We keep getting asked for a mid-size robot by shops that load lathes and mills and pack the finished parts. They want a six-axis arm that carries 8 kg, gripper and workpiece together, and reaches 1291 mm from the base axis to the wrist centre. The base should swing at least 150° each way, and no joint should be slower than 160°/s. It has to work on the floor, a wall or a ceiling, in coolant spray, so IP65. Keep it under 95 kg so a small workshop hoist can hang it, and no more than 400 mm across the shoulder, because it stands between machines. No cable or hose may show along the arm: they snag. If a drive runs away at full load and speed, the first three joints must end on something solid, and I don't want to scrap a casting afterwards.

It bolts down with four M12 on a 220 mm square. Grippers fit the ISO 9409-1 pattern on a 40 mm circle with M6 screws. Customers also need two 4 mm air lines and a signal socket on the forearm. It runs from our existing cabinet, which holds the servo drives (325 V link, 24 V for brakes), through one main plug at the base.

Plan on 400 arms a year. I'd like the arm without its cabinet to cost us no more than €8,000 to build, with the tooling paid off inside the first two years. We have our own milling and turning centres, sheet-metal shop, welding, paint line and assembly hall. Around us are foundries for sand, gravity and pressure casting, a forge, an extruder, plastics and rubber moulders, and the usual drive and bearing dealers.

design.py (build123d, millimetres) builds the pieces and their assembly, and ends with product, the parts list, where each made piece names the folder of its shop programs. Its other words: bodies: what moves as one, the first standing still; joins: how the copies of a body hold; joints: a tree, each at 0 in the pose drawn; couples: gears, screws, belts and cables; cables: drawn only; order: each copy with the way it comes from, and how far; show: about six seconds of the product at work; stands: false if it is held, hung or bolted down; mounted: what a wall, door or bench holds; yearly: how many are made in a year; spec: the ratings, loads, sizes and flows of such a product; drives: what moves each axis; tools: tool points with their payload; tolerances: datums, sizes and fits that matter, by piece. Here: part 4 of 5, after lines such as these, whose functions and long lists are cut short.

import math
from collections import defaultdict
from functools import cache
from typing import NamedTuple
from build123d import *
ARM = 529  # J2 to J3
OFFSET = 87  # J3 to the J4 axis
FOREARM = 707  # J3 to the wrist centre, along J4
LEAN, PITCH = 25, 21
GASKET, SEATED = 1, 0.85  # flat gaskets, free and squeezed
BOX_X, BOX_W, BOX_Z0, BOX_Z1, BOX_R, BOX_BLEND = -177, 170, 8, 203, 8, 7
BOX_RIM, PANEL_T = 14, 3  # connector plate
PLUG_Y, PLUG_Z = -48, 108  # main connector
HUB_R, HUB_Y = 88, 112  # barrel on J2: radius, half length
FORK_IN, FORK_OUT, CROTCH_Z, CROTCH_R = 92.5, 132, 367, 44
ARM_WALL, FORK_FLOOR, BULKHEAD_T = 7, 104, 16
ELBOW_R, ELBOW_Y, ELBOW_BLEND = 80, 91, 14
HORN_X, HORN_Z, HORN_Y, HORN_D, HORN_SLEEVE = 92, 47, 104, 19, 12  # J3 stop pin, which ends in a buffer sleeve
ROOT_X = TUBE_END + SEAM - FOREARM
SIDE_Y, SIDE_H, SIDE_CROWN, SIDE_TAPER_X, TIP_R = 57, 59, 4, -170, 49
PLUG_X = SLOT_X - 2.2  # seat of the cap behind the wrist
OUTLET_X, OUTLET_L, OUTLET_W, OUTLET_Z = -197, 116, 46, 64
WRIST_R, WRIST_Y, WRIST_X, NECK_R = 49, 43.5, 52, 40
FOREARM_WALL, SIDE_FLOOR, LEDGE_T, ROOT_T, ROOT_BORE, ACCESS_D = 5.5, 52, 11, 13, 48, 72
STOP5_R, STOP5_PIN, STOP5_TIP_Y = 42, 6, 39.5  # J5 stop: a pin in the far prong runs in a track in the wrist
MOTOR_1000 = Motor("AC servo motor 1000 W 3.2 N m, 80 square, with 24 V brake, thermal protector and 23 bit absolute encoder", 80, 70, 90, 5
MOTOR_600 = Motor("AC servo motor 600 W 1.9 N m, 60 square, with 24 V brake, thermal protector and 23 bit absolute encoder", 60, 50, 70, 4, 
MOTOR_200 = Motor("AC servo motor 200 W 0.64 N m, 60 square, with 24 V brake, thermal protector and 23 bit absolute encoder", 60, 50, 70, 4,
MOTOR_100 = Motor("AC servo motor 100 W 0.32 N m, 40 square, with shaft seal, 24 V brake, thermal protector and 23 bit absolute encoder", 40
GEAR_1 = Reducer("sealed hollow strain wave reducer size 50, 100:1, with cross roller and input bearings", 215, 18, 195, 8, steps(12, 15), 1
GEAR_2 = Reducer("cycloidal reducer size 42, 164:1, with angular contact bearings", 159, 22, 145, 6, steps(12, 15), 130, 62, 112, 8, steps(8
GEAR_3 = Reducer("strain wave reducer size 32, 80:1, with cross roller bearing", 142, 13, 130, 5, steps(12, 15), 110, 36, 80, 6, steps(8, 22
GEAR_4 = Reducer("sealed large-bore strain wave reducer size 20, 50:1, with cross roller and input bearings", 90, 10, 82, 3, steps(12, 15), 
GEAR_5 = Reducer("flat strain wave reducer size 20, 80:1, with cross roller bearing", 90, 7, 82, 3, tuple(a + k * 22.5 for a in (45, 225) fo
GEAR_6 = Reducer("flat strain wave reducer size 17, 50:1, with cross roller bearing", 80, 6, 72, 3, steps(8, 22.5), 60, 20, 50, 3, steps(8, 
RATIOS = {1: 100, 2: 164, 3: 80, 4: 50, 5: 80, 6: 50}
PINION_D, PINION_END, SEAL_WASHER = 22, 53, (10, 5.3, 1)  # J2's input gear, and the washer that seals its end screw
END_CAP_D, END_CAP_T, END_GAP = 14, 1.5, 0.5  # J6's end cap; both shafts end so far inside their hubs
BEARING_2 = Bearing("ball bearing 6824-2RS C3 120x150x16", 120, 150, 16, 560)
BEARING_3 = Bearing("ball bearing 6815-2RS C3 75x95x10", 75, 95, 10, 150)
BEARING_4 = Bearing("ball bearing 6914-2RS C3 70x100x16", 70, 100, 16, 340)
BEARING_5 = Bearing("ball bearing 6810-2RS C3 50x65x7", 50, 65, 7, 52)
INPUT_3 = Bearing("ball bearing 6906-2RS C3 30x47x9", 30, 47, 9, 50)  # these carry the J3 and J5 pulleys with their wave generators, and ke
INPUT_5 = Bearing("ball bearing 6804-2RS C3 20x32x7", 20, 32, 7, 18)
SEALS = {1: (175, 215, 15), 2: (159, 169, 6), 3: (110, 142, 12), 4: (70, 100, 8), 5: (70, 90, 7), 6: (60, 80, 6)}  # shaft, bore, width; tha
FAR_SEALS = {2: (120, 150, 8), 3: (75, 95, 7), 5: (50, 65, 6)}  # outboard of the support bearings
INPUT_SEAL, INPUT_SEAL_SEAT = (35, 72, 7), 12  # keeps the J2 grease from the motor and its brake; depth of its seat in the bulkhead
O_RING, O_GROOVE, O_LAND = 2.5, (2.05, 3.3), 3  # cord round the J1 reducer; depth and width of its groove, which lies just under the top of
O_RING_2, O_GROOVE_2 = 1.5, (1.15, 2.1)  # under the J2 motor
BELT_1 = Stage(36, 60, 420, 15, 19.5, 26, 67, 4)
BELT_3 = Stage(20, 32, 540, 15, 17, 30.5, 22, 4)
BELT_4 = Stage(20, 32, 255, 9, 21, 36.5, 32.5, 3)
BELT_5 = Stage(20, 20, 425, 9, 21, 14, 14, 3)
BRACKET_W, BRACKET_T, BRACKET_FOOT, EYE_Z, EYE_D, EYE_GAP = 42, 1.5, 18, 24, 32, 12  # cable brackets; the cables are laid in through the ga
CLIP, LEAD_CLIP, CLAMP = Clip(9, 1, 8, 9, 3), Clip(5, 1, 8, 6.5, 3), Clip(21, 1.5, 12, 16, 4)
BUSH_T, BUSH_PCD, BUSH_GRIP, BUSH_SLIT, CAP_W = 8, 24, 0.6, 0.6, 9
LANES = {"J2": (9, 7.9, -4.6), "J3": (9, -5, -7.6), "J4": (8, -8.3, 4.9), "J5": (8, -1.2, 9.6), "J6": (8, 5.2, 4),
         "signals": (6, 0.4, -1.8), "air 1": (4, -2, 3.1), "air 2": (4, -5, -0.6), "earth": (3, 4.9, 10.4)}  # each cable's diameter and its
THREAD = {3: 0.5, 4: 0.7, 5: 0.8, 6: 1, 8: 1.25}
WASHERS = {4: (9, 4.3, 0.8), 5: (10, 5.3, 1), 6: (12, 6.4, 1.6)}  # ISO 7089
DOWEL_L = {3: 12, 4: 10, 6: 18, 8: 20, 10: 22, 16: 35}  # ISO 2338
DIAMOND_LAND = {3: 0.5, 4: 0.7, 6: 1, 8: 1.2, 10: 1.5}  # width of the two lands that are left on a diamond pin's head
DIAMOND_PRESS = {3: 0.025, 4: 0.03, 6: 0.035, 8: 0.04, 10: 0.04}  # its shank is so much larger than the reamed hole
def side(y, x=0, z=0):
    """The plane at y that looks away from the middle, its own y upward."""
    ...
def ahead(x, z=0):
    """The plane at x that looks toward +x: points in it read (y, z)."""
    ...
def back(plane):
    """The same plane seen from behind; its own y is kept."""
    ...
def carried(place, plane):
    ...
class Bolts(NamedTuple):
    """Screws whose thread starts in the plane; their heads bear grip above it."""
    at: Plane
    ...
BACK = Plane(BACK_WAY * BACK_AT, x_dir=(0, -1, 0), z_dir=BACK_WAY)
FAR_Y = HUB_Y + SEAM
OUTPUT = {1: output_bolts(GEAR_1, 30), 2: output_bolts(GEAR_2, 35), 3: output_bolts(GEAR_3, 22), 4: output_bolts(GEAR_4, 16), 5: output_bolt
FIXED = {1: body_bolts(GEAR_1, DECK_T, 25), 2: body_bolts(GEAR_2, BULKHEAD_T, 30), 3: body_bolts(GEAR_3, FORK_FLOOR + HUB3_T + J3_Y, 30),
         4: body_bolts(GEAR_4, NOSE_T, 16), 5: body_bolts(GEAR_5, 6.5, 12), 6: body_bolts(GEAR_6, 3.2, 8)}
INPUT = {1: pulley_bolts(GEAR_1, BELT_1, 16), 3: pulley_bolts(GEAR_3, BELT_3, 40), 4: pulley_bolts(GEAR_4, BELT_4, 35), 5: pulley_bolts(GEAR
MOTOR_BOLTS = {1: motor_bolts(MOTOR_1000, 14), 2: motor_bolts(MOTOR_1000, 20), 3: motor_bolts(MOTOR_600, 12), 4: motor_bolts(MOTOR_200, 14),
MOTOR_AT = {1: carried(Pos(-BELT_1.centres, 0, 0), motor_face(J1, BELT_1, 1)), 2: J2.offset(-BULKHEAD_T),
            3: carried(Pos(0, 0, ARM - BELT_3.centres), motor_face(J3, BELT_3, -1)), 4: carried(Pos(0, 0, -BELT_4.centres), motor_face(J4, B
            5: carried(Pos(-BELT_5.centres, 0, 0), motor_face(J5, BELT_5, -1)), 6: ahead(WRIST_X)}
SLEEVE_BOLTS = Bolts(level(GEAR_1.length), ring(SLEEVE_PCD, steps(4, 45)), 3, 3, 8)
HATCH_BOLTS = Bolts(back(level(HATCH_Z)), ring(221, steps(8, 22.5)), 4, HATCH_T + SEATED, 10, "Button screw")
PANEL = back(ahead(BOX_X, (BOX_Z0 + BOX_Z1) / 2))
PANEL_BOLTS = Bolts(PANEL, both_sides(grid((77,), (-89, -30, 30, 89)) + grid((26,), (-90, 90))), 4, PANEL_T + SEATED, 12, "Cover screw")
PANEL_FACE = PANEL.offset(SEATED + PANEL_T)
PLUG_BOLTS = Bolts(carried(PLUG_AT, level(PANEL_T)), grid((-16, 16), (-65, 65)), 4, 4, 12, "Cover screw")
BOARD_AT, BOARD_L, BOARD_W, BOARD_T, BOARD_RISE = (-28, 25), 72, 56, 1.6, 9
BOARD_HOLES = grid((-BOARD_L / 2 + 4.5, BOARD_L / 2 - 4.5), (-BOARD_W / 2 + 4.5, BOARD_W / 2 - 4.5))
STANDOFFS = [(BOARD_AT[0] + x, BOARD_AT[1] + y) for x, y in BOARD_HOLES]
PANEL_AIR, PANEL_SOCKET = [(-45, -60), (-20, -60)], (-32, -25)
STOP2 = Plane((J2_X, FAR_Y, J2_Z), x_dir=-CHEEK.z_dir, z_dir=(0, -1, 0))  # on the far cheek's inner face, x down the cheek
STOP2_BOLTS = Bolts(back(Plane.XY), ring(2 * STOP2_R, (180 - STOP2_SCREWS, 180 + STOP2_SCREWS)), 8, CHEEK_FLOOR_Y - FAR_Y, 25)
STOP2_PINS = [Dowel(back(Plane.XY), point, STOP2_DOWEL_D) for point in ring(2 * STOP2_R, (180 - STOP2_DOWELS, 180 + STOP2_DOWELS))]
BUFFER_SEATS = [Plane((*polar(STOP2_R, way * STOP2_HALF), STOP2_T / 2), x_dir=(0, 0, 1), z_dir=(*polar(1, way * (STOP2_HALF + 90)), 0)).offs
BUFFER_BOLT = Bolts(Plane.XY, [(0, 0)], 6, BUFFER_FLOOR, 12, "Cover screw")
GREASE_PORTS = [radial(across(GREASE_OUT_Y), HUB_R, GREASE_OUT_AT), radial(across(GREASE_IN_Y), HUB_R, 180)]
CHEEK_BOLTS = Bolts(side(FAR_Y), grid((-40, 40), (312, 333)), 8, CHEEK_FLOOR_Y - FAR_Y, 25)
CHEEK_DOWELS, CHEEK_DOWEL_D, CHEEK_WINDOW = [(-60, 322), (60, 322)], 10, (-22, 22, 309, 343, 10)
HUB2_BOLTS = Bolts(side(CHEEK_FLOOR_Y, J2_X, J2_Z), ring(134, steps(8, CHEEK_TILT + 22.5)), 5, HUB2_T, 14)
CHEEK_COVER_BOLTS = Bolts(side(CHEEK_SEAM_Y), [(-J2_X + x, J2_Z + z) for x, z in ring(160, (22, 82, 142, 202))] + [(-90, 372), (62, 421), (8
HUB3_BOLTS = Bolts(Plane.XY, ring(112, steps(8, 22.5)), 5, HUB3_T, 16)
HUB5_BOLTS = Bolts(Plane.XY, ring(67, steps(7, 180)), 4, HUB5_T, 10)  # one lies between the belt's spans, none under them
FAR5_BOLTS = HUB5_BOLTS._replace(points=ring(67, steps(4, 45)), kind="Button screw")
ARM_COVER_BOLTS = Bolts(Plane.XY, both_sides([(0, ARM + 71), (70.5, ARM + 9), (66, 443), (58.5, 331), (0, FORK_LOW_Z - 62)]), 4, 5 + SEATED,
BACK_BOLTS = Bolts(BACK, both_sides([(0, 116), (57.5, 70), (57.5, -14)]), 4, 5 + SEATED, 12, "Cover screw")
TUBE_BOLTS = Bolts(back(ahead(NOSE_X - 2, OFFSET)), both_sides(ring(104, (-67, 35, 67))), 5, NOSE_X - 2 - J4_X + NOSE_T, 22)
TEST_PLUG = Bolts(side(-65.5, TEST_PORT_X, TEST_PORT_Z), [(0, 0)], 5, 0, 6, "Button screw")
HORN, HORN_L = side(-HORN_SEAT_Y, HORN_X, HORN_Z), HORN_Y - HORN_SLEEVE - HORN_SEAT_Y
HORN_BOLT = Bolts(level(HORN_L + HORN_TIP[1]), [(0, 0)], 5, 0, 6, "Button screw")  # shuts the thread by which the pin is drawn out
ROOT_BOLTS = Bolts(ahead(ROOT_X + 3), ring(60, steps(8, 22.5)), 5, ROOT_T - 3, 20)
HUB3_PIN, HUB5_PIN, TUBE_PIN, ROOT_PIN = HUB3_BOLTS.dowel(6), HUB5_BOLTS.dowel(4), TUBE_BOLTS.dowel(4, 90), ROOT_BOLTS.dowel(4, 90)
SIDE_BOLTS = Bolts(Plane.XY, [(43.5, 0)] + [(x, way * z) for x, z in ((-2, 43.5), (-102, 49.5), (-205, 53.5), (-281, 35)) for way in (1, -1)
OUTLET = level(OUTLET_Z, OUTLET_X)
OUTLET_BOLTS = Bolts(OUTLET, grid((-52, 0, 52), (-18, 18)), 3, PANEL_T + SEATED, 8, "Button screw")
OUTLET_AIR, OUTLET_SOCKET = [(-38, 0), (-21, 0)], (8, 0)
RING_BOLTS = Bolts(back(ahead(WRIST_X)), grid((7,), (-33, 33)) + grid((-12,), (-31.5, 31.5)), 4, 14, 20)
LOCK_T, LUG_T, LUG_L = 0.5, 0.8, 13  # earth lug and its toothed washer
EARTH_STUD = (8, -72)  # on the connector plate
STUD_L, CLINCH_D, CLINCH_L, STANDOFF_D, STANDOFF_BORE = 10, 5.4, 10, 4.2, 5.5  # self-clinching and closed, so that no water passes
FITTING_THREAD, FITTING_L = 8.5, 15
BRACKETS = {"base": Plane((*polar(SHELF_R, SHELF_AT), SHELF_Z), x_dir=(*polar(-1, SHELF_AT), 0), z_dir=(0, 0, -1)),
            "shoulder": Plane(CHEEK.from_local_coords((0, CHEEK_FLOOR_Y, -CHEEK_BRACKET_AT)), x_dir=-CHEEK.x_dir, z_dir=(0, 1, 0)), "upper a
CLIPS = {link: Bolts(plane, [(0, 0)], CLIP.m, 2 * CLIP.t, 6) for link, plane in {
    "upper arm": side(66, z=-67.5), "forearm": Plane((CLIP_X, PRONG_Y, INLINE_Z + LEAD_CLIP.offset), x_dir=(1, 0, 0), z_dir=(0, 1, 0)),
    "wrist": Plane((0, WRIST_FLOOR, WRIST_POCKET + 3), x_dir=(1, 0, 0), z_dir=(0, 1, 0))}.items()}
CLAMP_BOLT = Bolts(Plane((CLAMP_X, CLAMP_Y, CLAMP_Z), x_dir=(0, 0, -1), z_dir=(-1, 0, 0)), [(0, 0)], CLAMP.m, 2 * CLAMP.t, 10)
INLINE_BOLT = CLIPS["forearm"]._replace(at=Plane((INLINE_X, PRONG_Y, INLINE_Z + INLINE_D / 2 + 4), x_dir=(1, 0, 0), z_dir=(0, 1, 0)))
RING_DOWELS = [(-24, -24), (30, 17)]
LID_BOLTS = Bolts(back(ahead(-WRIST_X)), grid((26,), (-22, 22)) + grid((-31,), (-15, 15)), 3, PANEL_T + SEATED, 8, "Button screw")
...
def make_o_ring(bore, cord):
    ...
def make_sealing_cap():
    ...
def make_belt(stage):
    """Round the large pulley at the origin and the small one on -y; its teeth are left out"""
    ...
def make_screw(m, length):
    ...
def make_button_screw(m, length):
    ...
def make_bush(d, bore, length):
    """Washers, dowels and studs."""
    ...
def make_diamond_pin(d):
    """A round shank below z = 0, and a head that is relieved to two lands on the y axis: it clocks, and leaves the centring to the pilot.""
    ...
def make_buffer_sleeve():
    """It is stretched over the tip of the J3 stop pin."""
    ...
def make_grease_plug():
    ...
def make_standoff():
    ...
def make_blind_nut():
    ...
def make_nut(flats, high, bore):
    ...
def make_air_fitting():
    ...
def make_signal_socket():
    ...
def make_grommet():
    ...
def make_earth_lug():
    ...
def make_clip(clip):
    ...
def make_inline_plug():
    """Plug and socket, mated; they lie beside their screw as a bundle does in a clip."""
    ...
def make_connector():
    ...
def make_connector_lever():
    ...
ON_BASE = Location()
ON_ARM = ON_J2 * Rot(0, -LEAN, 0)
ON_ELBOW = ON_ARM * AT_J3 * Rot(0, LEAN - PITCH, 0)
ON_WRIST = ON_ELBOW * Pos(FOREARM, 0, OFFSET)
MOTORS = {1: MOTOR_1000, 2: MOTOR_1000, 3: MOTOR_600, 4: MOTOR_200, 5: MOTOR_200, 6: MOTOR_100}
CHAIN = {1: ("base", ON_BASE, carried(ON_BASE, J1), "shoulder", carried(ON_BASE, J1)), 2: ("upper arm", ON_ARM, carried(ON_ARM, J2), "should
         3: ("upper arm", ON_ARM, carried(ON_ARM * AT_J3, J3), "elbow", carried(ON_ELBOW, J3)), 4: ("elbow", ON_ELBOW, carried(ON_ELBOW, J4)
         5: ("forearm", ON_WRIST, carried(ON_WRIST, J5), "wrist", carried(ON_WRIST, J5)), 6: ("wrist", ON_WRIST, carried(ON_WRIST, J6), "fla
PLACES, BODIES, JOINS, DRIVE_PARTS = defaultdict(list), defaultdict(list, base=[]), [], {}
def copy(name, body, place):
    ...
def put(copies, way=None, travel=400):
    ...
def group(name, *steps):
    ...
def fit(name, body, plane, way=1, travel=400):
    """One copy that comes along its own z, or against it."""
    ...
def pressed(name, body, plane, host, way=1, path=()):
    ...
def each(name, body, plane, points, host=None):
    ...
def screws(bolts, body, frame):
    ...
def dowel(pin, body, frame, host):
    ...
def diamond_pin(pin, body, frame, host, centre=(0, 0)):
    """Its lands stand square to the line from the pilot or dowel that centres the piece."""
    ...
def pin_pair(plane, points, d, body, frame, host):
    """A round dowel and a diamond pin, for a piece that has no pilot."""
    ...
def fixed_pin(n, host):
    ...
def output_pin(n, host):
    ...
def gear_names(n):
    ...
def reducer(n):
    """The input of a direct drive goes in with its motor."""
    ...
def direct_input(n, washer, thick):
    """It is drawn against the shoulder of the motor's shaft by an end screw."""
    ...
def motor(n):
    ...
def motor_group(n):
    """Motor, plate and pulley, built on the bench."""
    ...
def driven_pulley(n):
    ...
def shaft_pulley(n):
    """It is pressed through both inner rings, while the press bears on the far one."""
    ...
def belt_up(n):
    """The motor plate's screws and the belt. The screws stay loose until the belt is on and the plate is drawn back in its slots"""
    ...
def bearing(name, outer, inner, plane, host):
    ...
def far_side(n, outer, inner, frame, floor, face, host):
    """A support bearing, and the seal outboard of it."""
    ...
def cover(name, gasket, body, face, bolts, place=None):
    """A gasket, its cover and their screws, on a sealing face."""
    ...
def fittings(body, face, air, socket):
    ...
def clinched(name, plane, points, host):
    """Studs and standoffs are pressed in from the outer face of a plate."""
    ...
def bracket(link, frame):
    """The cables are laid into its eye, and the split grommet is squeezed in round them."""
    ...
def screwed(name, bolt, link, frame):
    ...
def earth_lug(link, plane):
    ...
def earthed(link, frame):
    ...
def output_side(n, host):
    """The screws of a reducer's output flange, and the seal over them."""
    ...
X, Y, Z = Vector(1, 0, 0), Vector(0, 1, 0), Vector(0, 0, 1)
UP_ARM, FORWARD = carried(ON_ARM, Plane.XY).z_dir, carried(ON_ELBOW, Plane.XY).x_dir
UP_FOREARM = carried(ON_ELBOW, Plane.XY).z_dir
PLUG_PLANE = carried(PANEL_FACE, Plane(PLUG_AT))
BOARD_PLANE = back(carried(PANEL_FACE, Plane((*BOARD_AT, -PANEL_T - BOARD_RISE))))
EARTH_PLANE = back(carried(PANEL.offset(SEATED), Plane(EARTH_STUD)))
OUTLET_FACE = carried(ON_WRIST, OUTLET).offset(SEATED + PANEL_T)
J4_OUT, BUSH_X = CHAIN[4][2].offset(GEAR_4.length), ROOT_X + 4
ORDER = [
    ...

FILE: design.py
    *(fit("Grease plug", "upper arm", carried(ON_ARM, port).offset(-0.5), travel=20) for port in GREASE_PORTS),
    *far_side(2, "upper arm", "shoulder", ON_ARM, BEARING_2_Y, HUB_Y, "Upper arm-1"),
    *pin_pair(side(FAR_Y), CHEEK_DOWELS, CHEEK_DOWEL_D, "shoulder", ON_BASE, "Shoulder-1"),
    group("J2 stop", put(copy("Stop block", "shoulder", STOP2)), *(dowel(pin, "shoulder", STOP2, "Stop block-1") for pin in STOP2_PINS),
          *(step for seat in BUFFER_SEATS for step in screwed("Buffer", BUFFER_BOLT.on(seat), "shoulder", STOP2))),
    group("far cheek", put(copy("Far cheek", "shoulder", ON_BASE)), put("@J2 stop", -Y), screws(STOP2_BOLTS, "shoulder", STOP2)),
    put("@far cheek", Y), screws(CHEEK_BOLTS, "shoulder", ON_BASE),
    # The hub has room in the cheek: it centres itself in the bearing, and is screwed fast where it lies. The J2 motor comes out through it.
    fit("J2 far hub", "shoulder", HUB2_BOLTS.at), screws(HUB2_BOLTS, "shoulder", ON_BASE),
    # J4 and the elbow, on the bench
    group("J4 shaft", put(copy("J4 shaft", "forearm", J4_OUT)), output_pin(4, "J4 shaft-1"), diamond_pin(ROOT_PIN, "forearm", ON_WRIST, "J4 shaft-1"),
          pressed("J4 sleeve", "forearm", J4_OUT, "J4 shaft-1", -1), put(reducer(4), -FORWARD), screws(OUTPUT[4], "forearm", CHAIN[4][4])),
    motor_group(4),
    group("tube", put(copy("Tube", "elbow", carried(ON_ELBOW, ON_TUBE))), diamond_pin(TUBE_PIN, "elbow", ON_ELBOW, "Tube-1")),
    group("elbow", put(copy("Elbow", "elbow", ON_ELBOW)), fixed_pin(4, "Elbow-1"), output_pin(3, "Elbow-1"), put(reducer(3), -Y), *output_side(3, "Elbow-1"),
          *far_side(3, "elbow", "upper arm", ON_ELBOW, BEARING_3_Y, ELBOW_Y, "Elbow-1"),
          pressed("J3 stop pin", "elbow", carried(ON_ELBOW, HORN), "Elbow-1"), screws(HORN_BOLT.on(HORN), "elbow", ON_ELBOW),
          pressed("Buffer sleeve", "elbow", carried(ON_ELBOW, HORN).offset(HORN_L), "J3 stop pin-1"), screws(TEST_PLUG, "elbow", ON_ELBOW),
          put("@J4 shaft", FORWARD), screws(FIXED[4], "elbow", CHAIN[4][2]), put("@tube", FORWARD), screws(TUBE_BOLTS, "elbow", ON_ELBOW),
          bearing("J4", "elbow", "forearm", carried(ON_ELBOW, ON_TUBE).offset(BEARING_4_Z), "Tube-1"), pressed("J4 oil seal", "elbow", back(carried(ON_ELBOW, ON_TUBE).offset(TUBE_L - 1)), "Tube-1", -1),
          *driven_pulley(4), put("@J4 motor") | {"path": [list(-FORWARD * 34), list(UP_FOREARM * 20), list(-FORWARD * 300)]}, *belt_up(4)),
    # J3
    put("@elbow", UP_ARM), diamond_pin(HUB3_PIN.on(side(-FORK_FLOOR, z=ARM)), "upper arm", ON_ARM, "Upper arm-1"),
    group("J3 hub", put(copy("J3 drive hub", "upper arm", CHAIN[3][2])), fixed_pin(3, "J3 drive hub-1"),
          bearing("J3 input", "upper arm", "J3 input", CHAIN[3][2].offset(INPUT_3_Z), "J3 drive hub-1"),
          fit("J3 spacer", "J3 input", CHAIN[3][2], -1), bearing("J3 input", "upper arm", "J3 input", back(CHAIN[3][2].offset(SPACER_Z)), "J3 drive hub-1"), shaft_pulley(3)),
    put("@J3 hub", -Y), screws(HUB3_BOLTS.on(side(-FORK_FLOOR, z=ARM)), "upper arm", ON_ARM), screws(FIXED[3], "upper arm", CHAIN[3][2]),
    fit("J3 far hub", "upper arm", carried(ON_ARM, side(FORK_FLOOR, z=ARM))), screws(HUB3_BOLTS.on(side(FORK_FLOOR, z=ARM)), "upper arm", ON_ARM),
    screws(INPUT[3], "J3 input", CHAIN[3][2]), motor_group(3), put("@J3 motor", -Y), *belt_up(3),
    # forearm
    put(copy("Forearm", "forearm", ON_WRIST), FORWARD), screws(ROOT_BOLTS, "forearm", ON_WRIST), pressed("Sealing cap", "forearm", carried(ON_WRIST, ahead(PLUG_X)), "Forearm-1"),
    # J6 and the wrist, on the bench; the flex leads are plugged into the motor, clipped and led out through the far bearing
    group("J6 motor", put(copy("Wrist ring", "wrist", CHAIN[6][2])), fixed_pin(6, "Wrist ring-1"), put(motor(6), -FORWARD),
          screws(MOTOR_BOLTS[6].on(MOTOR_AT[6]), "wrist", ON_WRIST), *direct_input(6, "End cap", END_CAP_T)),
    group("J6 drive", put(copy("Nose", "flange", CHAIN[6][2])), output_pin(6, "Nose-1"), fit("Tool flange", "flange", CHAIN[6][2], -1), put(reducer(6), -FORWARD), *output_side(6, "Nose-1"),
          put("@J6 motor", -FORWARD), screws(FIXED[6], "wrist", CHAIN[6][2])),
    group("wrist", put(copy("Wrist", "wrist", ON_WRIST)), *pin_pair(ahead(WRIST_X + 4 - DOWEL_L[3] / 2), RING_DOWELS, 3, "wrist", ON_WRIST, "Wrist-1"), put("@J6 drive", FORWARD), screws(RING_BOLTS, "wrist", ON_WRIST),
          *screwed("Lead clip", CLIPS["wrist"], "wrist", ON_WRIST), output_pin(5, "Wrist-1"), put(reducer(5), -Y), *output_side(5, "Wrist-1"),
          *far_side(5, "wrist", "forearm", ON_WRIST, BEARING_5_Y, WRIST_Y, "Wrist-1"), *cover("Wrist lid", "Wrist gasket", "wrist", carried(ON_WRIST, LID_BOLTS.at), LID_BOLTS)),
    # J5
    put("@wrist", FORWARD), diamond_pin(HUB5_PIN.on(side(-SIDE_FLOOR)), "forearm", ON_WRIST, "Forearm-1"),
    group("J5 hub", put(copy("J5 drive hub", "forearm", CHAIN[5][2])), fixed_pin(5, "J5 drive hub-1"),
          *(bearing("J5 input", "forearm", "J5 input", back(CHAIN[5][2].offset(INPUT_5_Z + k * INPUT_5.width)), "J5 drive hub-1") for k in (2, 1)), shaft_pulley(5)),
    put("@J5 hub", -Y), screws(HUB5_BOLTS.on(side(-SIDE_FLOOR)), "forearm", ON_WRIST), screws(FIXED[5], "forearm", CHAIN[5][2]),
    fit("J5 far hub", "forearm", carried(ON_WRIST, side(SIDE_FLOOR))), screws(FAR5_BOLTS.on(side(SIDE_FLOOR)), "forearm", ON_WRIST),
    each("Dowel 6x14", "forearm", carried(ON_WRIST, side(STOP5_TIP_Y)), [(STOP5_R, 0)], "Forearm-1"),
    screws(INPUT[5], "J5 input", CHAIN[5][2]), motor_group(5), put("@J5 motor", -Y), *belt_up(5),
    # The leads are threaded from the base, plug first and one by one, then laced, gripped and earthed; connectors and covers follow.
    pressed("Cable bush", "forearm", carried(ON_WRIST, ahead(BUSH_X)), "Forearm-1", 1, [FORWARD * 42, Y * 150]),
    *(pressed(name, "forearm", carried(ON_WRIST, side(SIDE_FLOOR)), host) for name, host in (("Lead cartridge", "J5 far hub-1"), ("Cartridge lid", "Lead cartridge-1"))),
    *screwed("J6 plug", INLINE_BOLT, "forearm", ON_WRIST), *screwed("Lead clip", CLIPS["forearm"], "forearm", ON_WRIST), *earthed("forearm", ON_WRIST),
    *screwed("Harness clamp", CLAMP_BOLT, "elbow", ON_ELBOW), *earthed("elbow", ON_ELBOW),
    *(step for link, frame in (("upper arm", ON_ARM), ("shoulder", ON_BASE), ("base", ON_BASE)) for step in (*bracket(link, frame), *earthed(link, frame))),
    group("outlet", put(copy("Outlet plate", "forearm", OUTLET_FACE.offset(-PANEL_T))), *fittings("forearm", OUTLET_FACE, OUTLET_AIR, OUTLET_SOCKET)),
    fit("Outlet gasket", "forearm", carried(ON_WRIST, OUTLET).offset((SEATED - GASKET) / 2)), put("@outlet", UP_FOREARM), screws(OUTLET_BOLTS, "forearm", ON_WRIST),
    *(step for turn in (90, -90) for step in cover("Side cover", "Side gasket", "forearm", Plane(ON_WRIST * Rot(turn, 0, 0)).offset(SIDE_Y), SIDE_BOLTS)),
    *cover("Elbow cover", "Elbow gasket", "elbow", carried(ON_ELBOW, BACK), BACK_BOLTS),
    *(step for y in (-FORK_OUT, FORK_OUT) for step in cover("Arm cover", "Arm gasket", "upper arm", carried(ON_ARM, side(y)), ARM_COVER_BOLTS)),
    *cover("Cheek cover", "Cheek gasket", "shoulder", CHEEK_COVER_BOLTS.at, CHEEK_COVER_BOLTS, ON_BASE),
    group("connector plate", put(copy("Connector plate", "base", PANEL.offset(SEATED))), clinched("Standoff", PANEL_FACE, STANDOFFS, "Connector plate-1"), clinched("Stud", PANEL_FACE, [EARTH_STUD], "Connector plate-1"),
          each("Blind nut", "base", back(PLUG_PLANE.offset(-PANEL_T)), PLUG_BOLTS.points, "Connector plate-1"),
          put([copy("Connector", "base", PLUG_PLANE), *(copy("Connector lever", "base", PLUG_PLANE.location * Rot(0, 0, turn)) for turn in (0, 180))], -X), screws(PLUG_BOLTS, "base", PANEL.offset(SEATED)),
          *earth_lug("base", EARTH_PLANE), fit("Nut M4", "base", EARTH_PLANE.offset(LOCK_T + LUG_T)),
          *fittings("base", PANEL_FACE, PANEL_AIR, PANEL_SOCKET),
          fit("Battery board", "base", BOARD_PLANE), screws(Bolts(Plane.XY, BOARD_HOLES, 3, BOARD_T, 6), "base", BOARD_PLANE)),
    fit("Connector gasket", "base", PANEL.offset((SEATED - GASKET) / 2)), put("@connector plate", -X), screws(PANEL_BOLTS, "base", ON_BASE),
    *cover("Bottom plate", "Bottom gasket", "base", HATCH_BOLTS.at, HATCH_BOLTS)]


if __name__ == "__main__":
    assembly = Compound(children=[
        PLACES["Base"][0] * make_base(),  # Base-1
        PLACES["Stop pin"][0] * make_turned("Stop pin"),  # Stop pin-1
        PLACES["O-ring"][0] * make_o_ring(GEAR_1.body, O_RING),  # O-ring-1
        PLACES["J1 circular spline"][0] * make_gear_body(GEAR_1),  # J1 circular spline-1
        PLACES["J1 flexspline"][0] * make_gear_output(GEAR_1),  # J1 flexspline-1
        PLACES["J1 wave generator"][0] * make_gear_input(GEAR_1),  # J1 wave generator-1
        PLACES["J1 sleeve"][0] * make_turned("J1 sleeve"),  # J1 sleeve-1
        PLACES["Shoulder"][0] * make_shoulder(),  # Shoulder-1
        PLACES["J1 oil seal"][0] * make_seal(*SEALS[1]),  # J1 oil seal-1
        PLACES["Near stop pad"][0] * make_stop_pad(1),  # Near stop pad-1
        PLACES["Far stop pad"][0] * make_stop_pad(-1),  # Far stop pad-1
        PLACES["J1 pulley"][0] * make_driven_pulley(1),  # J1 pulley-1
        *[place * make_stator(MOTOR_1000) for place in PLACES["Stator 1000 W"]],  # Stator 1000 W
        *[place * make_brake(MOTOR_1000) for place in PLACES["Brake 1000 W"]],  # Brake 1000 W
        *[place * make_encoder(MOTOR_1000) for place in PLACES["Encoder 1000 W"]],  # Encoder 1000 W

        *[place * make_rotor(MOTOR_1000) for place in PLACES["Rotor 1000 W"]],  # Rotor 1000 W
        PLACES["J1 motor plate"][0] * make_motor_plate(1),  # J1 motor plate-1
        PLACES["J1 motor pulley"][0] * make_motor_pulley("J1 motor pulley"),  # J1 motor pulley-1
        PLACES["Large pulley cap"][0] * make_large_pulley_cap(),  # Large pulley cap-1
        PLACES["J1 belt"][0] * make_belt(BELT_1),  # J1 belt-1
        PLACES["J2 reducer carrier"][0] * make_gear_body(GEAR_2),  # J2 reducer carrier-1
        PLACES["J2 reducer case"][0] * make_gear_output(GEAR_2),  # J2 reducer case-1
        PLACES["J2 reducer input"][0] * make_input_gear(),  # J2 reducer input-1
        PLACES["Seal washer"][0] * make_bush(*SEAL_WASHER),  # Seal washer-1
        PLACES["J2 input seal"][0] * make_seal(*INPUT_SEAL),  # J2 input seal-1
        PLACES["Upper arm"][0] * make_upper_arm(),  # Upper arm-1
        PLACES["J2 oil seal"][0] * make_seal(*SEALS[2]),  # J2 oil seal-1
        PLACES["J2 O-ring"][0] * make_o_ring(MOTOR_1000.pilot, O_RING_2),  # J2 O-ring-1
        *[place * make_grease_plug() for place in PLACES["Grease plug"]],  # Grease plug
        PLACES["J2 bearing outer ring"][0] * make_bearing_ring(BEARING_2, True),  # J2 bearing outer ring-1
        PLACES["J2 bearing inner ring"][0] * make_bearing_ring(BEARING_2, False),  # J2 bearing inner ring-1
        PLACES["J2 far seal"][0] * make_seal(*FAR_SEALS[2]),  # J2 far seal-1
        PLACES["Stop block"][0] * make_stop_block(),  # Stop block-1
        *[place * make_buffer() for place in PLACES["Buffer"]],  # Buffer
        PLACES["Far cheek"][0] * make_far_cheek(),  # Far cheek-1
        PLACES["J2 far hub"][0] * make_turned("J2 far hub"),  # J2 far hub-1
        PLACES["J4 shaft"][0] * make_turned("J4 shaft"),  # J4 shaft-1
        PLACES["J4 sleeve"][0] * make_turned("J4 sleeve"),  # J4 sleeve-1
        PLACES["J4 circular spline"][0] * make_gear_body(GEAR_4),  # J4 circular spline-1
        PLACES["J4 flexspline"][0] * make_gear_output(GEAR_4),  # J4 flexspline-1
        PLACES["J4 wave generator"][0] * make_gear_input(GEAR_4),  # J4 wave generator-1
        *[place * make_stator(MOTOR_200) for place in PLACES["Stator 200 W"]],  # Stator 200 W
        *[place * make_brake(MOTOR_200) for place in PLACES["Brake 200 W"]],  # Brake 200 W
        *[place * make_encoder(MOTOR_200) for place in PLACES["Encoder 200 W"]],  # Encoder 200 W
        *[place * make_rotor(MOTOR_200) for place in PLACES["Rotor 200 W"]],  # Rotor 200 W
        PLACES["J4 motor plate"][0] * make_motor_plate(4),  # J4 motor plate-1
        *[place * make_motor_pulley("Wrist motor pulley") for place in PLACES["Wrist motor pulley"]],  # Wrist motor pulley
        *[place * make_turned("Small pulley cap") for place in PLACES["Small pulley cap"]],  # Small pulley cap
        PLACES["Elbow"][0] * make_elbow(),  # Elbow-1
        PLACES["J3 circular spline"][0] * make_gear_body(GEAR_3),  # J3 circular spline-1
        PLACES["J3 flexspline"][0] * make_gear_output(GEAR_3),  # J3 flexspline-1
        PLACES["J3 wave generator"][0] * make_gear_input(GEAR_3),  # J3 wave generator-1
        PLACES["J3 oil seal"][0] * make_seal(*SEALS[3]),  # J3 oil seal-1
        PLACES["J3 bearing outer ring"][0] * make_bearing_ring(BEARING_3, True),  # J3 bearing outer ring-1
        PLACES["J3 bearing inner ring"][0] * make_bearing_ring(BEARING_3, False),  # J3 bearing inner ring-1
        PLACES["J3 far seal"][0] * make_seal(*FAR_SEALS[3]),  # J3 far seal-1
        PLACES["J3 stop pin"][0] * make_turned("J3 stop pin"),  # J3 stop pin-1
        PLACES["Buffer sleeve"][0] * make_buffer_sleeve(),  # Buffer sleeve-1
        PLACES["Tube"][0] * make_tube(),  # Tube-1
        PLACES["J4 bearing outer ring"][0] * make_bearing_ring(BEARING_4, True),  # J4 bearing outer ring-1
        PLACES["J4 bearing inner ring"][0] * make_bearing_ring(BEARING_4, False),  # J4 bearing inner ring-1
        PLACES["J4 oil seal"][0] * make_seal(*SEALS[4]),  # J4 oil seal-1
        PLACES["J4 pulley"][0] * make_driven_pulley(4),  # J4 pulley-1
        PLACES["J4 belt"][0] * make_belt(BELT_4),  # J4 belt-1
        PLACES["J3 drive hub"][0] * make_turned("J3 drive hub"),  # J3 drive hub-1
        *[place * make_bearing_ring(INPUT_3, True) for place in PLACES["J3 input bearing outer ring"]],  # J3 input bearing outer ring
        *[place * make_bearing_ring(INPUT_3, False) for place in PLACES["J3 input bearing inner ring"]],  # J3 input bearing inner ring
        PLACES["J3 spacer"][0] * make_turned("J3 spacer"),  # J3 spacer-1
        PLACES["J3 far hub"][0] * make_turned("J3 far hub"),  # J3 far hub-1
        PLACES["J3 pulley"][0] * make_driven_pulley(3),  # J3 pulley-1
        PLACES["Stator 600 W"][0] * make_stator(MOTOR_600),  # Stator 600 W-1
        PLACES["Brake 600 W"][0] * make_brake(MOTOR_600),  # Brake 600 W-1
        PLACES["Encoder 600 W"][0] * make_encoder(MOTOR_600),  # Encoder 600 W-1
        PLACES["Rotor 600 W"][0] * make_rotor(MOTOR_600),  # Rotor 600 W-1
        PLACES["J3 motor plate"][0] * make_motor_plate(3),  # J3 motor plate-1
        PLACES["J3 motor pulley"][0] * make_motor_pulley("J3 motor pulley"),  # J3 motor pulley-1
        PLACES["J3 belt"][0] * make_belt(BELT_3),  # J3 belt-1
        PLACES["Cable bush"][0] * make_cable_bush(),  # Cable bush-1
        PLACES["Forearm"][0] * make_forearm(),  # Forearm-1
        PLACES["Sealing cap"][0] * make_sealing_cap(),  # Sealing cap-1
        PLACES["Nose"][0] * make_turned("Nose"),  # Nose-1
        PLACES["Tool flange"][0] * make_turned("Tool flange"),  # Tool flange-1
        PLACES["J6 circular spline"][0] * make_gear_body(GEAR_6),  # J6 circular spline-1
        PLACES["J6 flexspline"][0] * make_gear_output(GEAR_6),  # J6 flexspline-1
        PLACES["J6 wave generator"][0] * make_gear_input(GEAR_6),  # J6 wave generator-1
        PLACES["End cap"][0] * make_end_cap(),  # End cap-1
        PLACES["J6 oil seal"][0] * make_seal(*SEALS[6]),  # J6 oil seal-1
        PLACES["Wrist ring"][0] * make_turned("Wrist ring"),  # Wrist ring-1
        PLACES["Stator 100 W"][0] * make_stator(MOTOR_100),  # Stator 100 W-1
        PLACES["Brake 100 W"][0] * make_brake(MOTOR_100),  # Brake 100 W-1
        PLACES["Encoder 100 W"][0] * make_encoder(MOTOR_100),  # Encoder 100 W-1
        PLACES["Rotor 100 W"][0] * make_rotor(MOTOR_100),  # Rotor 100 W-1
        PLACES["Wrist"][0] * make_wrist(),  # Wrist-1
        PLACES["J5 circular spline"][0] * make_gear_body(GEAR_5),  # J5 circular spline-1
        PLACES["J5 flexspline"][0] * make_gear_output(GEAR_5),  # J5 flexspline-1
        PLACES["J5 wave generator"][0] * make_gear_input(GEAR_5),  # J5 wave generator-1
        PLACES["J5 oil seal"][0] * make_seal(*SEALS[5]),  # J5 oil seal-1
        PLACES["J5 bearing outer ring"][0] * make_bearing_ring(BEARING_5, True),  # J5 bearing outer ring-1
        PLACES["J5 bearing inner ring"][0] * make_bearing_ring(BEARING_5, False),  # J5 bearing inner ring-1
        PLACES["J5 far seal"][0] * make_seal(*FAR_SEALS[5]),  # J5 far seal-1
        PLACES["Wrist gasket"][0] * make_gasket("Wrist gasket"),  # Wrist gasket-1
        PLACES["Wrist lid"][0] * make_wrist_lid(),  # Wrist lid-1
        PLACES["J5 drive hub"][0] * make_turned("J5 drive hub"),  # J5 drive hub-1
        *[place * make_bearing_ring(INPUT_5, True) for place in PLACES["J5 input bearing outer ring"]],  # J5 input bearing outer ring
        *[place * make_bearing_ring(INPUT_5, False) for place in PLACES["J5 input bearing inner ring"]],  # J5 input bearing inner ring
        PLACES["J5 far hub"][0] * make_turned("J5 far hub"),  # J5 far hub-1
        PLACES["Lead cartridge"][0] * make_turned("Lead cartridge"),  # Lead cartridge-1
        PLACES["Cartridge lid"][0] * make_turned("Cartridge lid"),  # Cartridge lid-1
        PLACES["J5 pulley"][0] * make_driven_pulley(5),  # J5 pulley-1
        PLACES["J5 motor plate"][0] * make_motor_plate(5),  # J5 motor plate-1
        PLACES["J5 belt"][0] * make_belt(BELT_5),  # J5 belt-1
        *[place * make_cable_bracket() for place in PLACES["Cable bracket"]],  # Cable bracket
        *[place * make_grommet() for place in PLACES["Grommet"]],  # Grommet
        *[place * make_bush(8, WASHERS[4][1], LOCK_T) for place in PLACES["Earth washer"]],  # Earth washer
        *[place * make_earth_lug() for place in PLACES["Earth lug"]],  # Earth lug
        PLACES["Cable clip"][0] * make_clip(CLIP),  # Cable clip-1
        *[place * make_clip(LEAD_CLIP) for place in PLACES["Lead clip"]],  # Lead clip
        PLACES["Harness clamp"][0] * make_clip(CLAMP),  # Harness clamp-1
        PLACES["J6 plug"][0] * make_inline_plug(),  # J6 plug-1
        PLACES["Outlet plate"][0] * make_outlet_plate(),  # Outlet plate-1
        *[place * make_air_fitting() for place in PLACES["Air fitting"]],  # Air fitting
        *[place * make_signal_socket() for place in PLACES["Signal socket"]],  # Signal socket
        *[place * make_nut(18, 6, 12) for place in PLACES["Socket nut"]],  # Socket nut
        PLACES["Outlet gasket"][0] * make_gasket("Outlet gasket"),  # Outlet gasket-1
        *[place * make_gasket("Side gasket") for place in PLACES["Side gasket"]],  # Side gasket
        *[place * make_side_cover() for place in PLACES["Side cover"]],  # Side cover
        PLACES["Elbow gasket"][0] * make_gasket("Elbow gasket"),  # Elbow gasket-1
        PLACES["Elbow cover"][0] * make_elbow_cover(),  # Elbow cover-1
        *[place * make_gasket("Arm gasket") for place in PLACES["Arm gasket"]],  # Arm gasket
        *[place * make_arm_cover() for place in PLACES["Arm cover"]],  # Arm cover
        PLACES["Cheek gasket"][0] * make_gasket("Cheek gasket"),  # Cheek gasket-1
        PLACES["Cheek cover"][0] * make_cheek_cover(),  # Cheek cover-1
        PLACES["Connector plate"][0] * make_connector_plate(),  # Connector plate-1
        *[place * make_standoff() for place in PLACES["Standoff"]],  # Standoff
        PLACES["Stud"][0] * make_bush(4, 0, STUD_L),  # Stud-1
        *[place * make_blind_nut() for place in PLACES["Blind nut"]],  # Blind nut
        PLACES["Connector"][0] * make_connector(),  # Connector-1
        *[place * make_connector_lever() for place in PLACES["Connector lever"]],  # Connector lever
        PLACES["Battery board"][0] * make_battery_board(),  # Battery board-1
        PLACES["Connector gasket"][0] * make_gasket("Connector gasket"),  # Connector gasket-1
        PLACES["Bottom plate"][0] * make_bottom_plate(),  # Bottom plate-1
        PLACES["Bottom gasket"][0] * make_gasket("Bottom gasket"),  # Bottom gasket-1
        *[place * make_bush(*WASHERS[4]) for place in PLACES["Washer M4"]],  # Washer M4
        *[place * make_bush(*WASHERS[5]) for place in PLACES["Washer M5"]],  # Washer M5
        *[place * make_bush(*WASHERS[6]) for place in PLACES["Washer M6"]],  # Washer M6
        PLACES["Dowel 3x12"][0] * make_bush(3, 0, 12),  # Dowel 3x12-1
        PLACES["Dowel 6x14"][0] * make_bush(6, 0, 14),  # Dowel 6x14-1
        PLACES["Dowel 10x22"][0] * make_bush(10, 0, 22),  # Dowel 10x22-1
        *[place * make_bush(16, 0, 35) for place in PLACES["Dowel 16x35"]],  # Dowel 16x35
        *[place * make_diamond_pin(3) for place in PLACES["Diamond pin 3x12"]],  # Diamond pin 3x12
        *[place * make_diamond_pin(4) for place in PLACES["Diamond pin 4x10"]],  # Diamond pin 4x10
        *[place * make_diamond_pin(6) for place in PLACES["Diamond pin 6x18"]],  # Diamond pin 6x18
        *[place * make_diamond_pin(8) for place in PLACES["Diamond pin 8x20"]],  # Diamond pin 8x20
        PLACES["Diamond pin 10x22"][0] * make_diamond_pin(10),  # Diamond pin 10x22-1
        PLACES["Nut M4"][0] * make_nut(7, 3.2, 4),  # Nut M4-1
        *[place * make_nut(8, 4.7, 5) for place in PLACES["Nut M5"]],  # Nut M5
        *[place * make_screw(3, 6) for place in PLACES["Screw M3x6"]],  # Screw M3x6
        *[place * make_button_screw(3, 8) for place in PLACES["Button screw M3x8"]],  # Button screw M3x8
        *[place * make_screw(3, 8) for place in PLACES["Screw M3x8"]],  # Screw M3x8
        *[place * make_screw(3, 10) for place in PLACES["Cover screw M3x10"]],  # Cover screw M3x10
        *[place * make_screw(3, 10) for place in PLACES["Screw M3x10"]],  # Screw M3x10
        *[place * make_screw(3, 12) for place in PLACES["Screw M3x12"]],  # Screw M3x12
        *[place * make_screw(3, 16) for place in PLACES["Screw M3x16"]],  # Screw M3x16
        *[place * make_screw(3, 25) for place in PLACES["Screw M3x25"]],  # Screw M3x25
        *[place * make_screw(3, 35) for place in PLACES["Screw M3x35"]],  # Screw M3x35
        *[place * make_screw(4, 6) for place in PLACES["Screw M4x6"]],  # Screw M4x6
        *[place * make_button_screw(4, 10) for place in PLACES["Button screw M4x10"]],  # Button screw M4x10
        *[place * make_screw(4, 10) for place in PLACES["Screw M4x10"]],  # Screw M4x10
        *[place * make_button_screw(4, 12) for place in PLACES["Button screw M4x12"]],  # Button screw M4x12
        *[place * make_screw(4, 12) for place in PLACES["Cover screw M4x12"]],  # Cover screw M4x12
        *[place * make_screw(4, 12) for place in PLACES["Screw M4x12"]],  # Screw M4x12
        *[place * make_screw(4, 14) for place in PLACES["Cover screw M4x14"]],  # Cover screw M4x14
        *[place * make_screw(4, 14) for place in PLACES["Screw M4x14"]],  # Screw M4x14
        *[place * make_screw(4, 16) for place in PLACES["Screw M4x16"]],  # Screw M4x16
        *[place * make_screw(4, 20) for place in PLACES["Screw M4x20"]],  # Screw M4x20
        *[place * make_screw(4, 40) for place in PLACES["Screw M4x40"]],  # Screw M4x40
        *[place * make_button_screw(5, 6) for place in PLACES["Button screw M5x6"]],  # Button screw M5x6
        PLACES["Button screw M5x8"][0] * make_button_screw(5, 8),  # Button screw M5x8-1
        PLACES["Button screw M5x12"][0] * make_button_screw(5, 12),  # Button screw M5x12-1
        *[place * make_screw(5, 14) for place in PLACES["Screw M5x14"]],  # Screw M5x14
        *[place * make_screw(5, 16) for place in PLACES["Screw M5x16"]],  # Screw M5x16
        *[place * make_screw(5, 20) for place in PLACES["Screw M5x20"]],  # Screw M5x20
        *[place * make_screw(5, 22) for place in PLACES["Screw M5x22"]],  # Screw M5x22
        PLACES["Screw M5x35"][0] * make_screw(5, 35),  # Screw M5x35-1
        *[place * make_screw(6, 12) for place in PLACES["Cover screw M6x12"]],  # Cover screw M6x12
        *[place * make_screw(6, 20) for place in PLACES["Screw M6x20"]],  # Screw M6x20
        *[place * make_screw(6, 30) for place in PLACES["Screw M6x30"]],  # Screw M6x30
        *[place * make_screw(6, 35) for place in PLACES["Screw M6x35"]],  # Screw M6x35
        *[place * make_screw(8, 25) for place in PLACES["Screw M8x25"]],  # Screw M8x25
        *[place * make_screw(8, 30) for place in PLACES["Screw M8x30"]],  # Screw M8x30
    ])


def threads(*cuts, male=False):
    return [{"male": male, "d": h.d, "pitch": THREAD[h.d], "from": list(h.at.from_local_coords((x, y, 0))), "to": list(h.at.from_local_coords((x, y, -h.depth)))} for h in cuts if h for x, y in h.points]


def thread(male, d, pitch, z0, z1):
    return {"male": male, "d": d, "pitch": pitch, "from": [0, 0, z0], "to": [0, 0, z1]}


def made(material, finish, *names):
    return {name: {"folder": name.lower().replace(" ", "_"), "material": material, "finish": finish} for name in names}


def bought(name, finish, grams, material="steel C45", **more):
    return {"bought": name, "finish": finish, "material": material, "grams": round(grams, 1), **more}


WHITE = "#f4f4f2 paint"
CONNECTOR = "heavy-duty connector Han 24B, bulkhead housing with two levers, modular insert with earth frame, 24 contacts 16 A 400 V and 46 contacts 10 A"
PIECES = {
    **made("aluminium A356", WHITE, "Base", "Shoulder", "Far cheek", "Cheek cover", "Upper arm", "Arm cover", "Elbow", "Elbow cover", "Tube", "Forearm", "Side cover", "Wrist"),
    **made("aluminium 6061-T6", WHITE, "Wrist ring"),
    **made("aluminium 5052-H32", WHITE, "Connector plate", "Outlet plate", "Wrist lid"),
    **made("aluminium 5052-H32", "aluminium", "J4 motor plate"),
    **made("aluminium 6061-T6", "aluminium", "J1 sleeve", "J3 drive hub", "J3 spacer", "J5 drive hub"),
    **made("aluminium 6061-T6", "grey anodised aluminium", "J4 shaft", *(f"J{n} far hub" for n in FAR_SEALS), *DRIVING, *(f"J{n} pulley" for n in DRIVEN)),
    **made("steel C45", "blackened steel", "Nose", "Tool flange"),
    **made("structural steel S355", "zinc steel", "Stop pin"),
    **made("structural steel S355", WHITE, "J3 stop pin"),
    **made("free-cutting steel 11SMnPb30", "zinc steel", "Small pulley cap"),
    **made("mild steel S235", "zinc steel", "Bottom plate", "Large pulley cap", "End cap", "Cable bracket", *(f"J{n} motor plate" for n in (1, 3, 5))),
    **made("mild steel S235", WHITE, "Stop block"),
    **made("acetal (POM)", "white plastic", "J4 sleeve", "Lead cartridge", "Cartridge lid"),
    **made("TPU", "white plastic", "Near stop pad", "Far stop pad", "Buffer"),
    **made("rubber NBR", "white rubber", *(name for name in PLACES if name.endswith("gasket"))),
    **made("rubber NBR", "black rubber", "Cable bush"),
    **made("FR4", "green", "Battery board"),
    "Connector": bought(CONNECTOR, "light grey paint", 330, "aluminium A380"),
    "Connector lever": bought(CONNECTOR, "stainless steel", 30, "stainless steel 304"),
    "Air fitting": bought("bulkhead push-in air fitting M5 for 4 mm tube, with sealing washer and barb", "nickel", 6, "brass C360", threads=[thread(True, 5, 0.8, 0, -FITTING_THREAD)]),
    "Signal socket": bought("M12 panel socket, 12 poles 30 V 1.5 A, with seal and cap", "nickel", 22, "brass C360", threads=[thread(True, 12, 1, 0, -12)]),
    "Grommet": bought("split strain-relief grommet for a 32 mm eye, nine cables of 3 to 9 mm", "black rubber", 4, "rubber NBR"),
    "Sealing cap": bought(f"sealing end cap {ACCESS_D}x{CAP_W}, rubber on a steel shell", "white rubber", 30, "rubber NBR"),
    "O-ring": {"bought": f"ORING {GEAR_1.body}x{O_RING}"},
    "J2 O-ring": {"bought": f"ORING {MOTOR_1000.pilot}x{O_RING_2}"},
    "Grease plug": {"bought": "ISO4026 M6x6", "finish": "stainless steel"},
    "J2 input seal": bought("oil seal {}x{}x{}, FKM".format(*INPUT_SEAL), "black rubber", 25, "rubber FKM"),
    "Seal washer": bought(f"bonded seal washer M{MOTOR_1000.m}", "zinc steel", 0.4, "steel DC01"),
    "Buffer sleeve": bought(f"polyurethane bush 13x{HORN_D}x{HORN_SLEEVE}, 90 Shore A", "white rubber", 2, "TPU"),
    **{name: bought(f"P clip {clip.d} mm, M{clip.m}", "black plastic", 1, "PA6") for name, clip in (("Cable clip", CLIP), ("Lead clip", LEAD_CLIP))},
    "Harness clamp": bought(f"rubber-lined P clamp for a bundle of {CLAMP.d - 2} to {CLAMP.d} mm, M{CLAMP.m}", "zinc steel", 12, "steel DC01"),
    "J6 plug": bought("keyed in-line plug and socket, 14 poles 3 A 400 V, with cord grips and foot", "black plastic", 14, "PA6"),
    "Earth lug": bought("ring terminal M4 for 1.5 to 4 mm2, earth lug", "tin", 1, "copper"),
    "Earth washer": bought("toothed lock washer DIN 6797 A4.3", "stainless steel", 0.2, "stainless steel 304"),
    **{f"Diamond pin {d}x{DOWEL_L[d]}": bought(f"diamond locating pin {d}x{DOWEL_L[d]}, straight, hardened, press-fit shank {d + DIAMOND_PRESS[d]:g}", "stainless steel", 0.005 * d ** 2 * DOWEL_L[d], "stainless steel 420") for d in DIAMOND_LAND},
    "Socket nut": {"bought": "ISO4035 M12x1"},
    "Standoff": bought(f"blind self-clinching standoff M3, {PANEL_T + BOARD_RISE} long", "stainless steel", 1, "stainless steel 304", threads=[thread(False, 3, 0.5, PANEL_T + BOARD_RISE, PANEL_T + BOARD_RISE - STANDOFF_BORE)]),
    "Blind nut": bought("blind self-clinching nut M4", "stainless steel", 1.5, "stainless steel 304", threads=[thread(False, 4, 0.7, -1, CLINCH_L - 2.5)]),
    "Stud": {"bought": f"STUD M4x{STUD_L}", "finish": "stainless steel"}}
# The screws inside are of class 12.9, tightened to what their threads in aluminium bear: friction holds each joint's peak torque, and a diamond pin clocks it. What the weather reaches is stainless.
STANDARDS = {"Screw": "ISO4762", "Cover screw": "ISO4762", "Button screw": "ISO7380", "Nut": "ISO4032", "Washer": "ISO7089", "Dowel": "ISO2338"}
for name in PLACES:
    kind, _, size = name.rpartition(" ")
    if kind in STANDARDS:
        PIECES[name] = {"bought": f"{STANDARDS[kind]} {size}", "finish": "blackened steel" if kind == "Screw" else "stainless steel"}
for n, gear in enumerate(GEARS, 1):
    fixed, inlet = gear_holes(gear)
    for name, share, holes in zip(gear_names(n), (0.65, 0.3, 0.05) if n == 2 else (0.55, 0.3, 0.15), (fixed, SLEEVE_BOLTS.tapped() if n == 1 else None, inlet)):
        PIECES[name] = bought(gear.name, "steel", share * gear.grams, "alloy steel 42CrMo4", threads=threads(holes))
    unit = MOTORS[n]
    for part, share, finish in (("Stator", 0.55, "black paint"), ("Rotor", 0.22, "steel"), ("Brake", 0.18, "dark grey paint"), ("Encoder", 0.05, "black plastic")):
        shaft_end = [thread(False, unit.m, THREAD[unit.m], unit.reach, unit.reach - 12)] if part == "Rotor" else []
        PIECES[f"{part} {unit.name.split()[3]} W"] = bought(unit.name, finish, share * unit.grams, threads=shaft_end)
for kind, seals in (("oil", SEALS), ("far", FAR_SEALS)):
    PIECES |= {f"J{n} {kind} seal": bought(f"oil seal {shaft}x{bore}x{width}", "black rubber", 0.03 * bore * width, "rubber NBR") for n, (shaft, bore, width) in seals.items()}
for name, unit in {"J2": BEARING_2, "J3": BEARING_3, "J4": BEARING_4, "J5": BEARING_5, "J3 input": INPUT_3, "J5 input": INPUT_5}.items():
    PIECES |= {f"{name} bearing {part} ring": bought(unit.name, "steel", share * unit.grams, "bearing steel 100Cr6") for part, share in (("outer", 0.65), ("inner", 0.35))}
for n, (_, stage) in DRIVEN.items():
    PIECES[f"J{n} belt"] = bought(f"toothed belt HTD {stage.belt}-5M-{stage.width}", "black rubber", 0.004 * stage.belt * stage.width, "rubber CR")

AXES = {1: ("base", "shoulder", Z, (-170, 170)), 2: ("shoulder", "upper arm", Y, (LEAN - 100, LEAN + 130)), 3: ("upper arm", "elbow", -Y, (LEAN - PITCH - 75, LEAN - PITCH + 193)),
        4: ("elbow", "forearm", FORWARD, (-190, 190)), 5: ("forearm", "wrist", -Y, (-120, 120)), 6: ("wrist", "flange", FORWARD, (-360, 360))}
# N m rated and peak, degrees a second. Each torque is within what the motor gives (a quarter lost in the gearing, a fifth on J2) and what the reducer bears.
RATINGS = {1: (400, 640, 200),  # 3.2 N m x 167 at 5600 rpm; on a wall, the stretched arm with its payload needs 350 N m
           2: (410, 800, 180),  # 3.2 N m x 164 at 4900 rpm; at its peak it tilts the J1 bearing with 990 of the 1130 N m that this bears
           3: (150, 390, 230),  # 1.9 N m x 128 at 4900 rpm
           4: (33, 73, 400),  # 0.64 N m x 80 at 5300 rpm
           5: (25, 51, 420),  # 0.64 N m x 80 at 5600 rpm
           6: (12, 23, 600)}  # 0.32 N m x 50 at 5000 rpm
JOINTS, COUPLES = [], []
for n, (on, moves, axis, limits) in AXES.items():
    link, frame, at = CHAIN[n][:3]
    JOINTS += [{"name": f"J{n}", "type": "hinge", "on": on, "moves": moves, "at": list(at.origin), "axis": list(axis), "range": list(limits)},
               {"name": f"J{n} input", "type": "hinge", "on": link, "moves": f"J{n} input", "at": list(at.origin), "axis": list(axis)}]
    COUPLES.append({"follows": f"J{n} input", "drive": f"J{n}", "ratio": RATIOS[n] * (1 if n == 2 else -1), "between": [f"{name}-1" for name in gear_names(n)[:0:-1]], "unit": True})
    if n in DRIVEN:
        JOINTS.append({"name": f"J{n} rotor", "type": "hinge", "on": link, "moves": f"J{n} rotor", "at": list(carried(frame, MOTOR_AT[n]).origin), "axis": list(axis)})
        COUPLES.append({"follows": f"J{n} rotor", "drive": f"J{n} input", "between": [DRIVE_PARTS[n][3], f"J{n} pulley-1"], "belt": f"J{n} belt-1"})

# Supply rails, all from the machine's cabinet, which also holds their fuses, the six servo drives and the two-channel stop circuit that takes their torque off and drops the brakes:
#   325 V link, three phases and earth to each motor: J1, J2 5.7 A (16 A peak) and J3 3.6 A (11 A) on 1 mm2; J4, J5 1.6 A (5 A) and J6 1 A (3 A) on 0.75 mm2: 24 contacts
#   24 V from each drive's brake output to its brake: 0.5 A on J1 and J2, 0.3 A on the others: 12 contacts
#   5 V, 115 mA from each drive to its encoder, RS-485 back, which also carries the winding temperature, and a screen: 30 of 34 contacts
#   3.6 V, 0.6 mA from the battery board to the six encoders' turn counters, spliced into their cables behind the insert
#   earth on 1.5 mm2 from the insert's frame to the connector plate's stud, and from lug to lug on base, shoulder, upper arm, elbow and forearm; the wrist has its motor's
#   24 V, 1.5 A tool signals from the socket on the connector plate to the socket on the forearm; two air lines of 4 mm beside them
# One line runs from the main connector to each motor's plug, with its phases, brake pair and screened encoder pairs. The lines have no jacket: each is a set of loose,
# fine-stranded ETFE robot wires and spiral-screened pairs of 3 mm at most, in a greased braided sleeve, and is rated for 360 degrees a metre each way.
# The line to J6 ends in an in-line plug in the far prong. From there a set of four flex leads of 2 mm (phases, and earth with brake, of 0.2 mm2;
# a screened data pair, and a screened quad for the encoder's 5 V and 3.6 V backup, of 0.08 mm2)
# runs through the cartridge on J5 to the motor's plug: it is plugged at both ends, and is renewed by itself.
# The harness is gripped on every link, with each joint at the middle of its travel, and twists freely between the grips:
#   J3 134 degrees each way on 480 mm, which is 280 degrees a metre; J4 190 degrees on 590 mm, which is 320.
# Every line has a service loop in the base, so that the connector plate comes out 100 mm.
def eye(link, frame):
    at = BRACKETS[link]
    return link, frame, tuple(at.from_local_coords((0, 0, EYE_Z))), at.y_dir, -at.x_dir


def spot_in(link, frame):
    return lambda *spot: (link, frame, *spot)


in_base, in_shoulder, in_arm = spot_in("base", ON_BASE), spot_in("shoulder", ON_BASE), spot_in("upper arm", ON_ARM)
in_elbow, in_forearm, in_wrist = spot_in("elbow", ON_ELBOW), spot_in("forearm", ON_WRIST), spot_in("wrist", ON_WRIST)
INSERT_X, BARB_X, BARB_Z = BOX_X + 10.2, BOX_X + 11.2, OUTLET_Z - 11.2
TRUNK = {  # the bundle's stations: point, heading, and the way across it
    "insert": in_base((INSERT_X, PLUG_Y, 96), X, -Y),
    "box": in_base((-91, -62, 128), X, (0, -1, 0.1)),
    "near wall": in_base((-25, -90, 128), (1, -0.4, 0.1), (-0.4, -1, 0)),
    "loop": in_base((58, -82, 112), (1, 0.6, -0.5), (0.6, -1, 0)),
    "front wall": in_base((101, -25, 69), (0, 1, -0.2), (0.6, -0.2, -1)),
    "base grip": eye("base", ON_BASE),
    "far wall": in_base((-5, 61, 74), (-1, -0.5, 1), (-0.5, 1, 0)),
    "rise": in_base((-17, 14, 118), (0.2, -0.7, 1), (-1, -0.1, 0.1)),
    "J1 in": in_base((0, 0, 176), Z, (-0.3, -1, 0)),
    "J1 out": in_shoulder((0, 0, 280), Z, (0.9, -1, 0)),
    "neck": in_shoulder((0, 41, 328), (0, 1, 0.2), (1, -0.1, 0.4)),
    "window": in_shoulder((-7, 124, 326), (0.2, 1, 0.4), (1, -0.2, -0.2)),
    "cheek": in_shoulder((6, 152, 372), (0.2, -0.1, 1), (1, -0.1, -0.2)),
    "cheek grip": eye("shoulder", ON_BASE),
    "J2": in_shoulder((47, 139, 463), (0.6, -1, 0.9), (1, 0.1, -0.5)),
    "barrel": in_arm((1, 96, 30), (0, -1, 0.7), (1, -0.1, -0.1)),
    "beam foot": in_arm((1, 59, 64), (0, -0.8, 1), X),
    "beam": in_arm((0, 44, 130), Z, X),
    "beam top": in_arm((0, 42, 225), Z, X),
    "fork": in_arm((0, 48, 282), (0, 0.3, 1), X),
    "fork window": in_arm((-14, 109, 332), (0.5, 0.9, 0.6), (0.9, -0.6, -0.2)),
    "prong": in_arm((4, 127, 387), (-0.3, -0.2, 1), (1, 0, 0.3)),
    "arm grip": eye("upper arm", ON_ARM)}
# Past the upper arm's grip, J2 and J3 have left the bundle, and it is drawn together. It curls once round the J3 far hub before it goes in,
# and loops once through the back of the elbow before it enters the J4 sleeve.
CLAMPED = {name: (d, 0.94 * (x + 1.5), 0.94 * (y - 4.5)) for name, (d, x, y) in LANES.items()}
CURL = Plane((-51, 133, ARM), x_dir=Y, z_dir=Z)
CLAMP_AT = Plane(CLAMP_BOLT.at.from_local_coords((0, CLAMP.offset, CLAMP.high)), x_dir=(-5, 2, 0), z_dir=Z)
# Each bend: its link, radius, degrees, and the way that it turns, in degrees round the bundle
CURL_BENDS = [("upper arm", 56, 63, -97), ("upper arm", 54, 56, -73), ("upper arm", 40, 133, -100), ("upper arm", 44, 69, -147), ("elbow", 190, 11, 129), ("elbow", 52, 46, -68), ("elbow", 53, 35, -127)]
LOOP_BENDS = [("elbow", 245, 8, 62), ("elbow", 48, 74, 121), ("elbow", 42, 118, 173), ("elbow", 76, 25, -140), ("elbow", 59, 50, -28)]


def laid(name, frame, start, bends):
    """The stations along a run of bends, 25 degrees apart at most, without the last."""
    point, heading, sideways, spots = start.origin, start.z_dir, start.x_dir, []
    for link, r, turn, toward in bends:
        inward, count = sideways.rotate(Axis((0, 0, 0), heading), toward), math.ceil(turn / 25)
        centre, axis = point + inward * r, Axis((0, 0, 0), heading.cross(inward))
        for _ in range(count):
            inward, heading, sideways = (v.rotate(axis, turn / count) for v in (inward, heading, sideways))
            point = centre - inward * r
            spots.append((link, frame, point, heading, sideways))
    return {f"{name} {k}": spot for k, spot in enumerate(spots[:-1], 1)}


BRANCH = {
    "curl foot": in_arm((-26, 133, 474), (-0.9, 0, 1), (0.7, 1, 0.7)), "curl": in_arm(CURL.origin, CURL.z_dir, CURL.x_dir), **laid("curl", ON_ARM, CURL, CURL_BENDS),
    "clamp": in_elbow(CLAMP_AT.origin, CLAMP_AT.z_dir, CLAMP_AT.x_dir), **laid("loop", ON_ELBOW, CLAMP_AT, LOOP_BENDS),
    "J4 in": in_elbow((80, 0, OFFSET), X, (0, -1, -0.2)),
    "J4 out": in_forearm((SHAFT_X + 14 - FOREARM, 0, 0), X, (0, -1, -0.3)),
    "shaft": in_forearm((ROOT_X - 70, 0, 0), X, (0, -0.3, -1))}
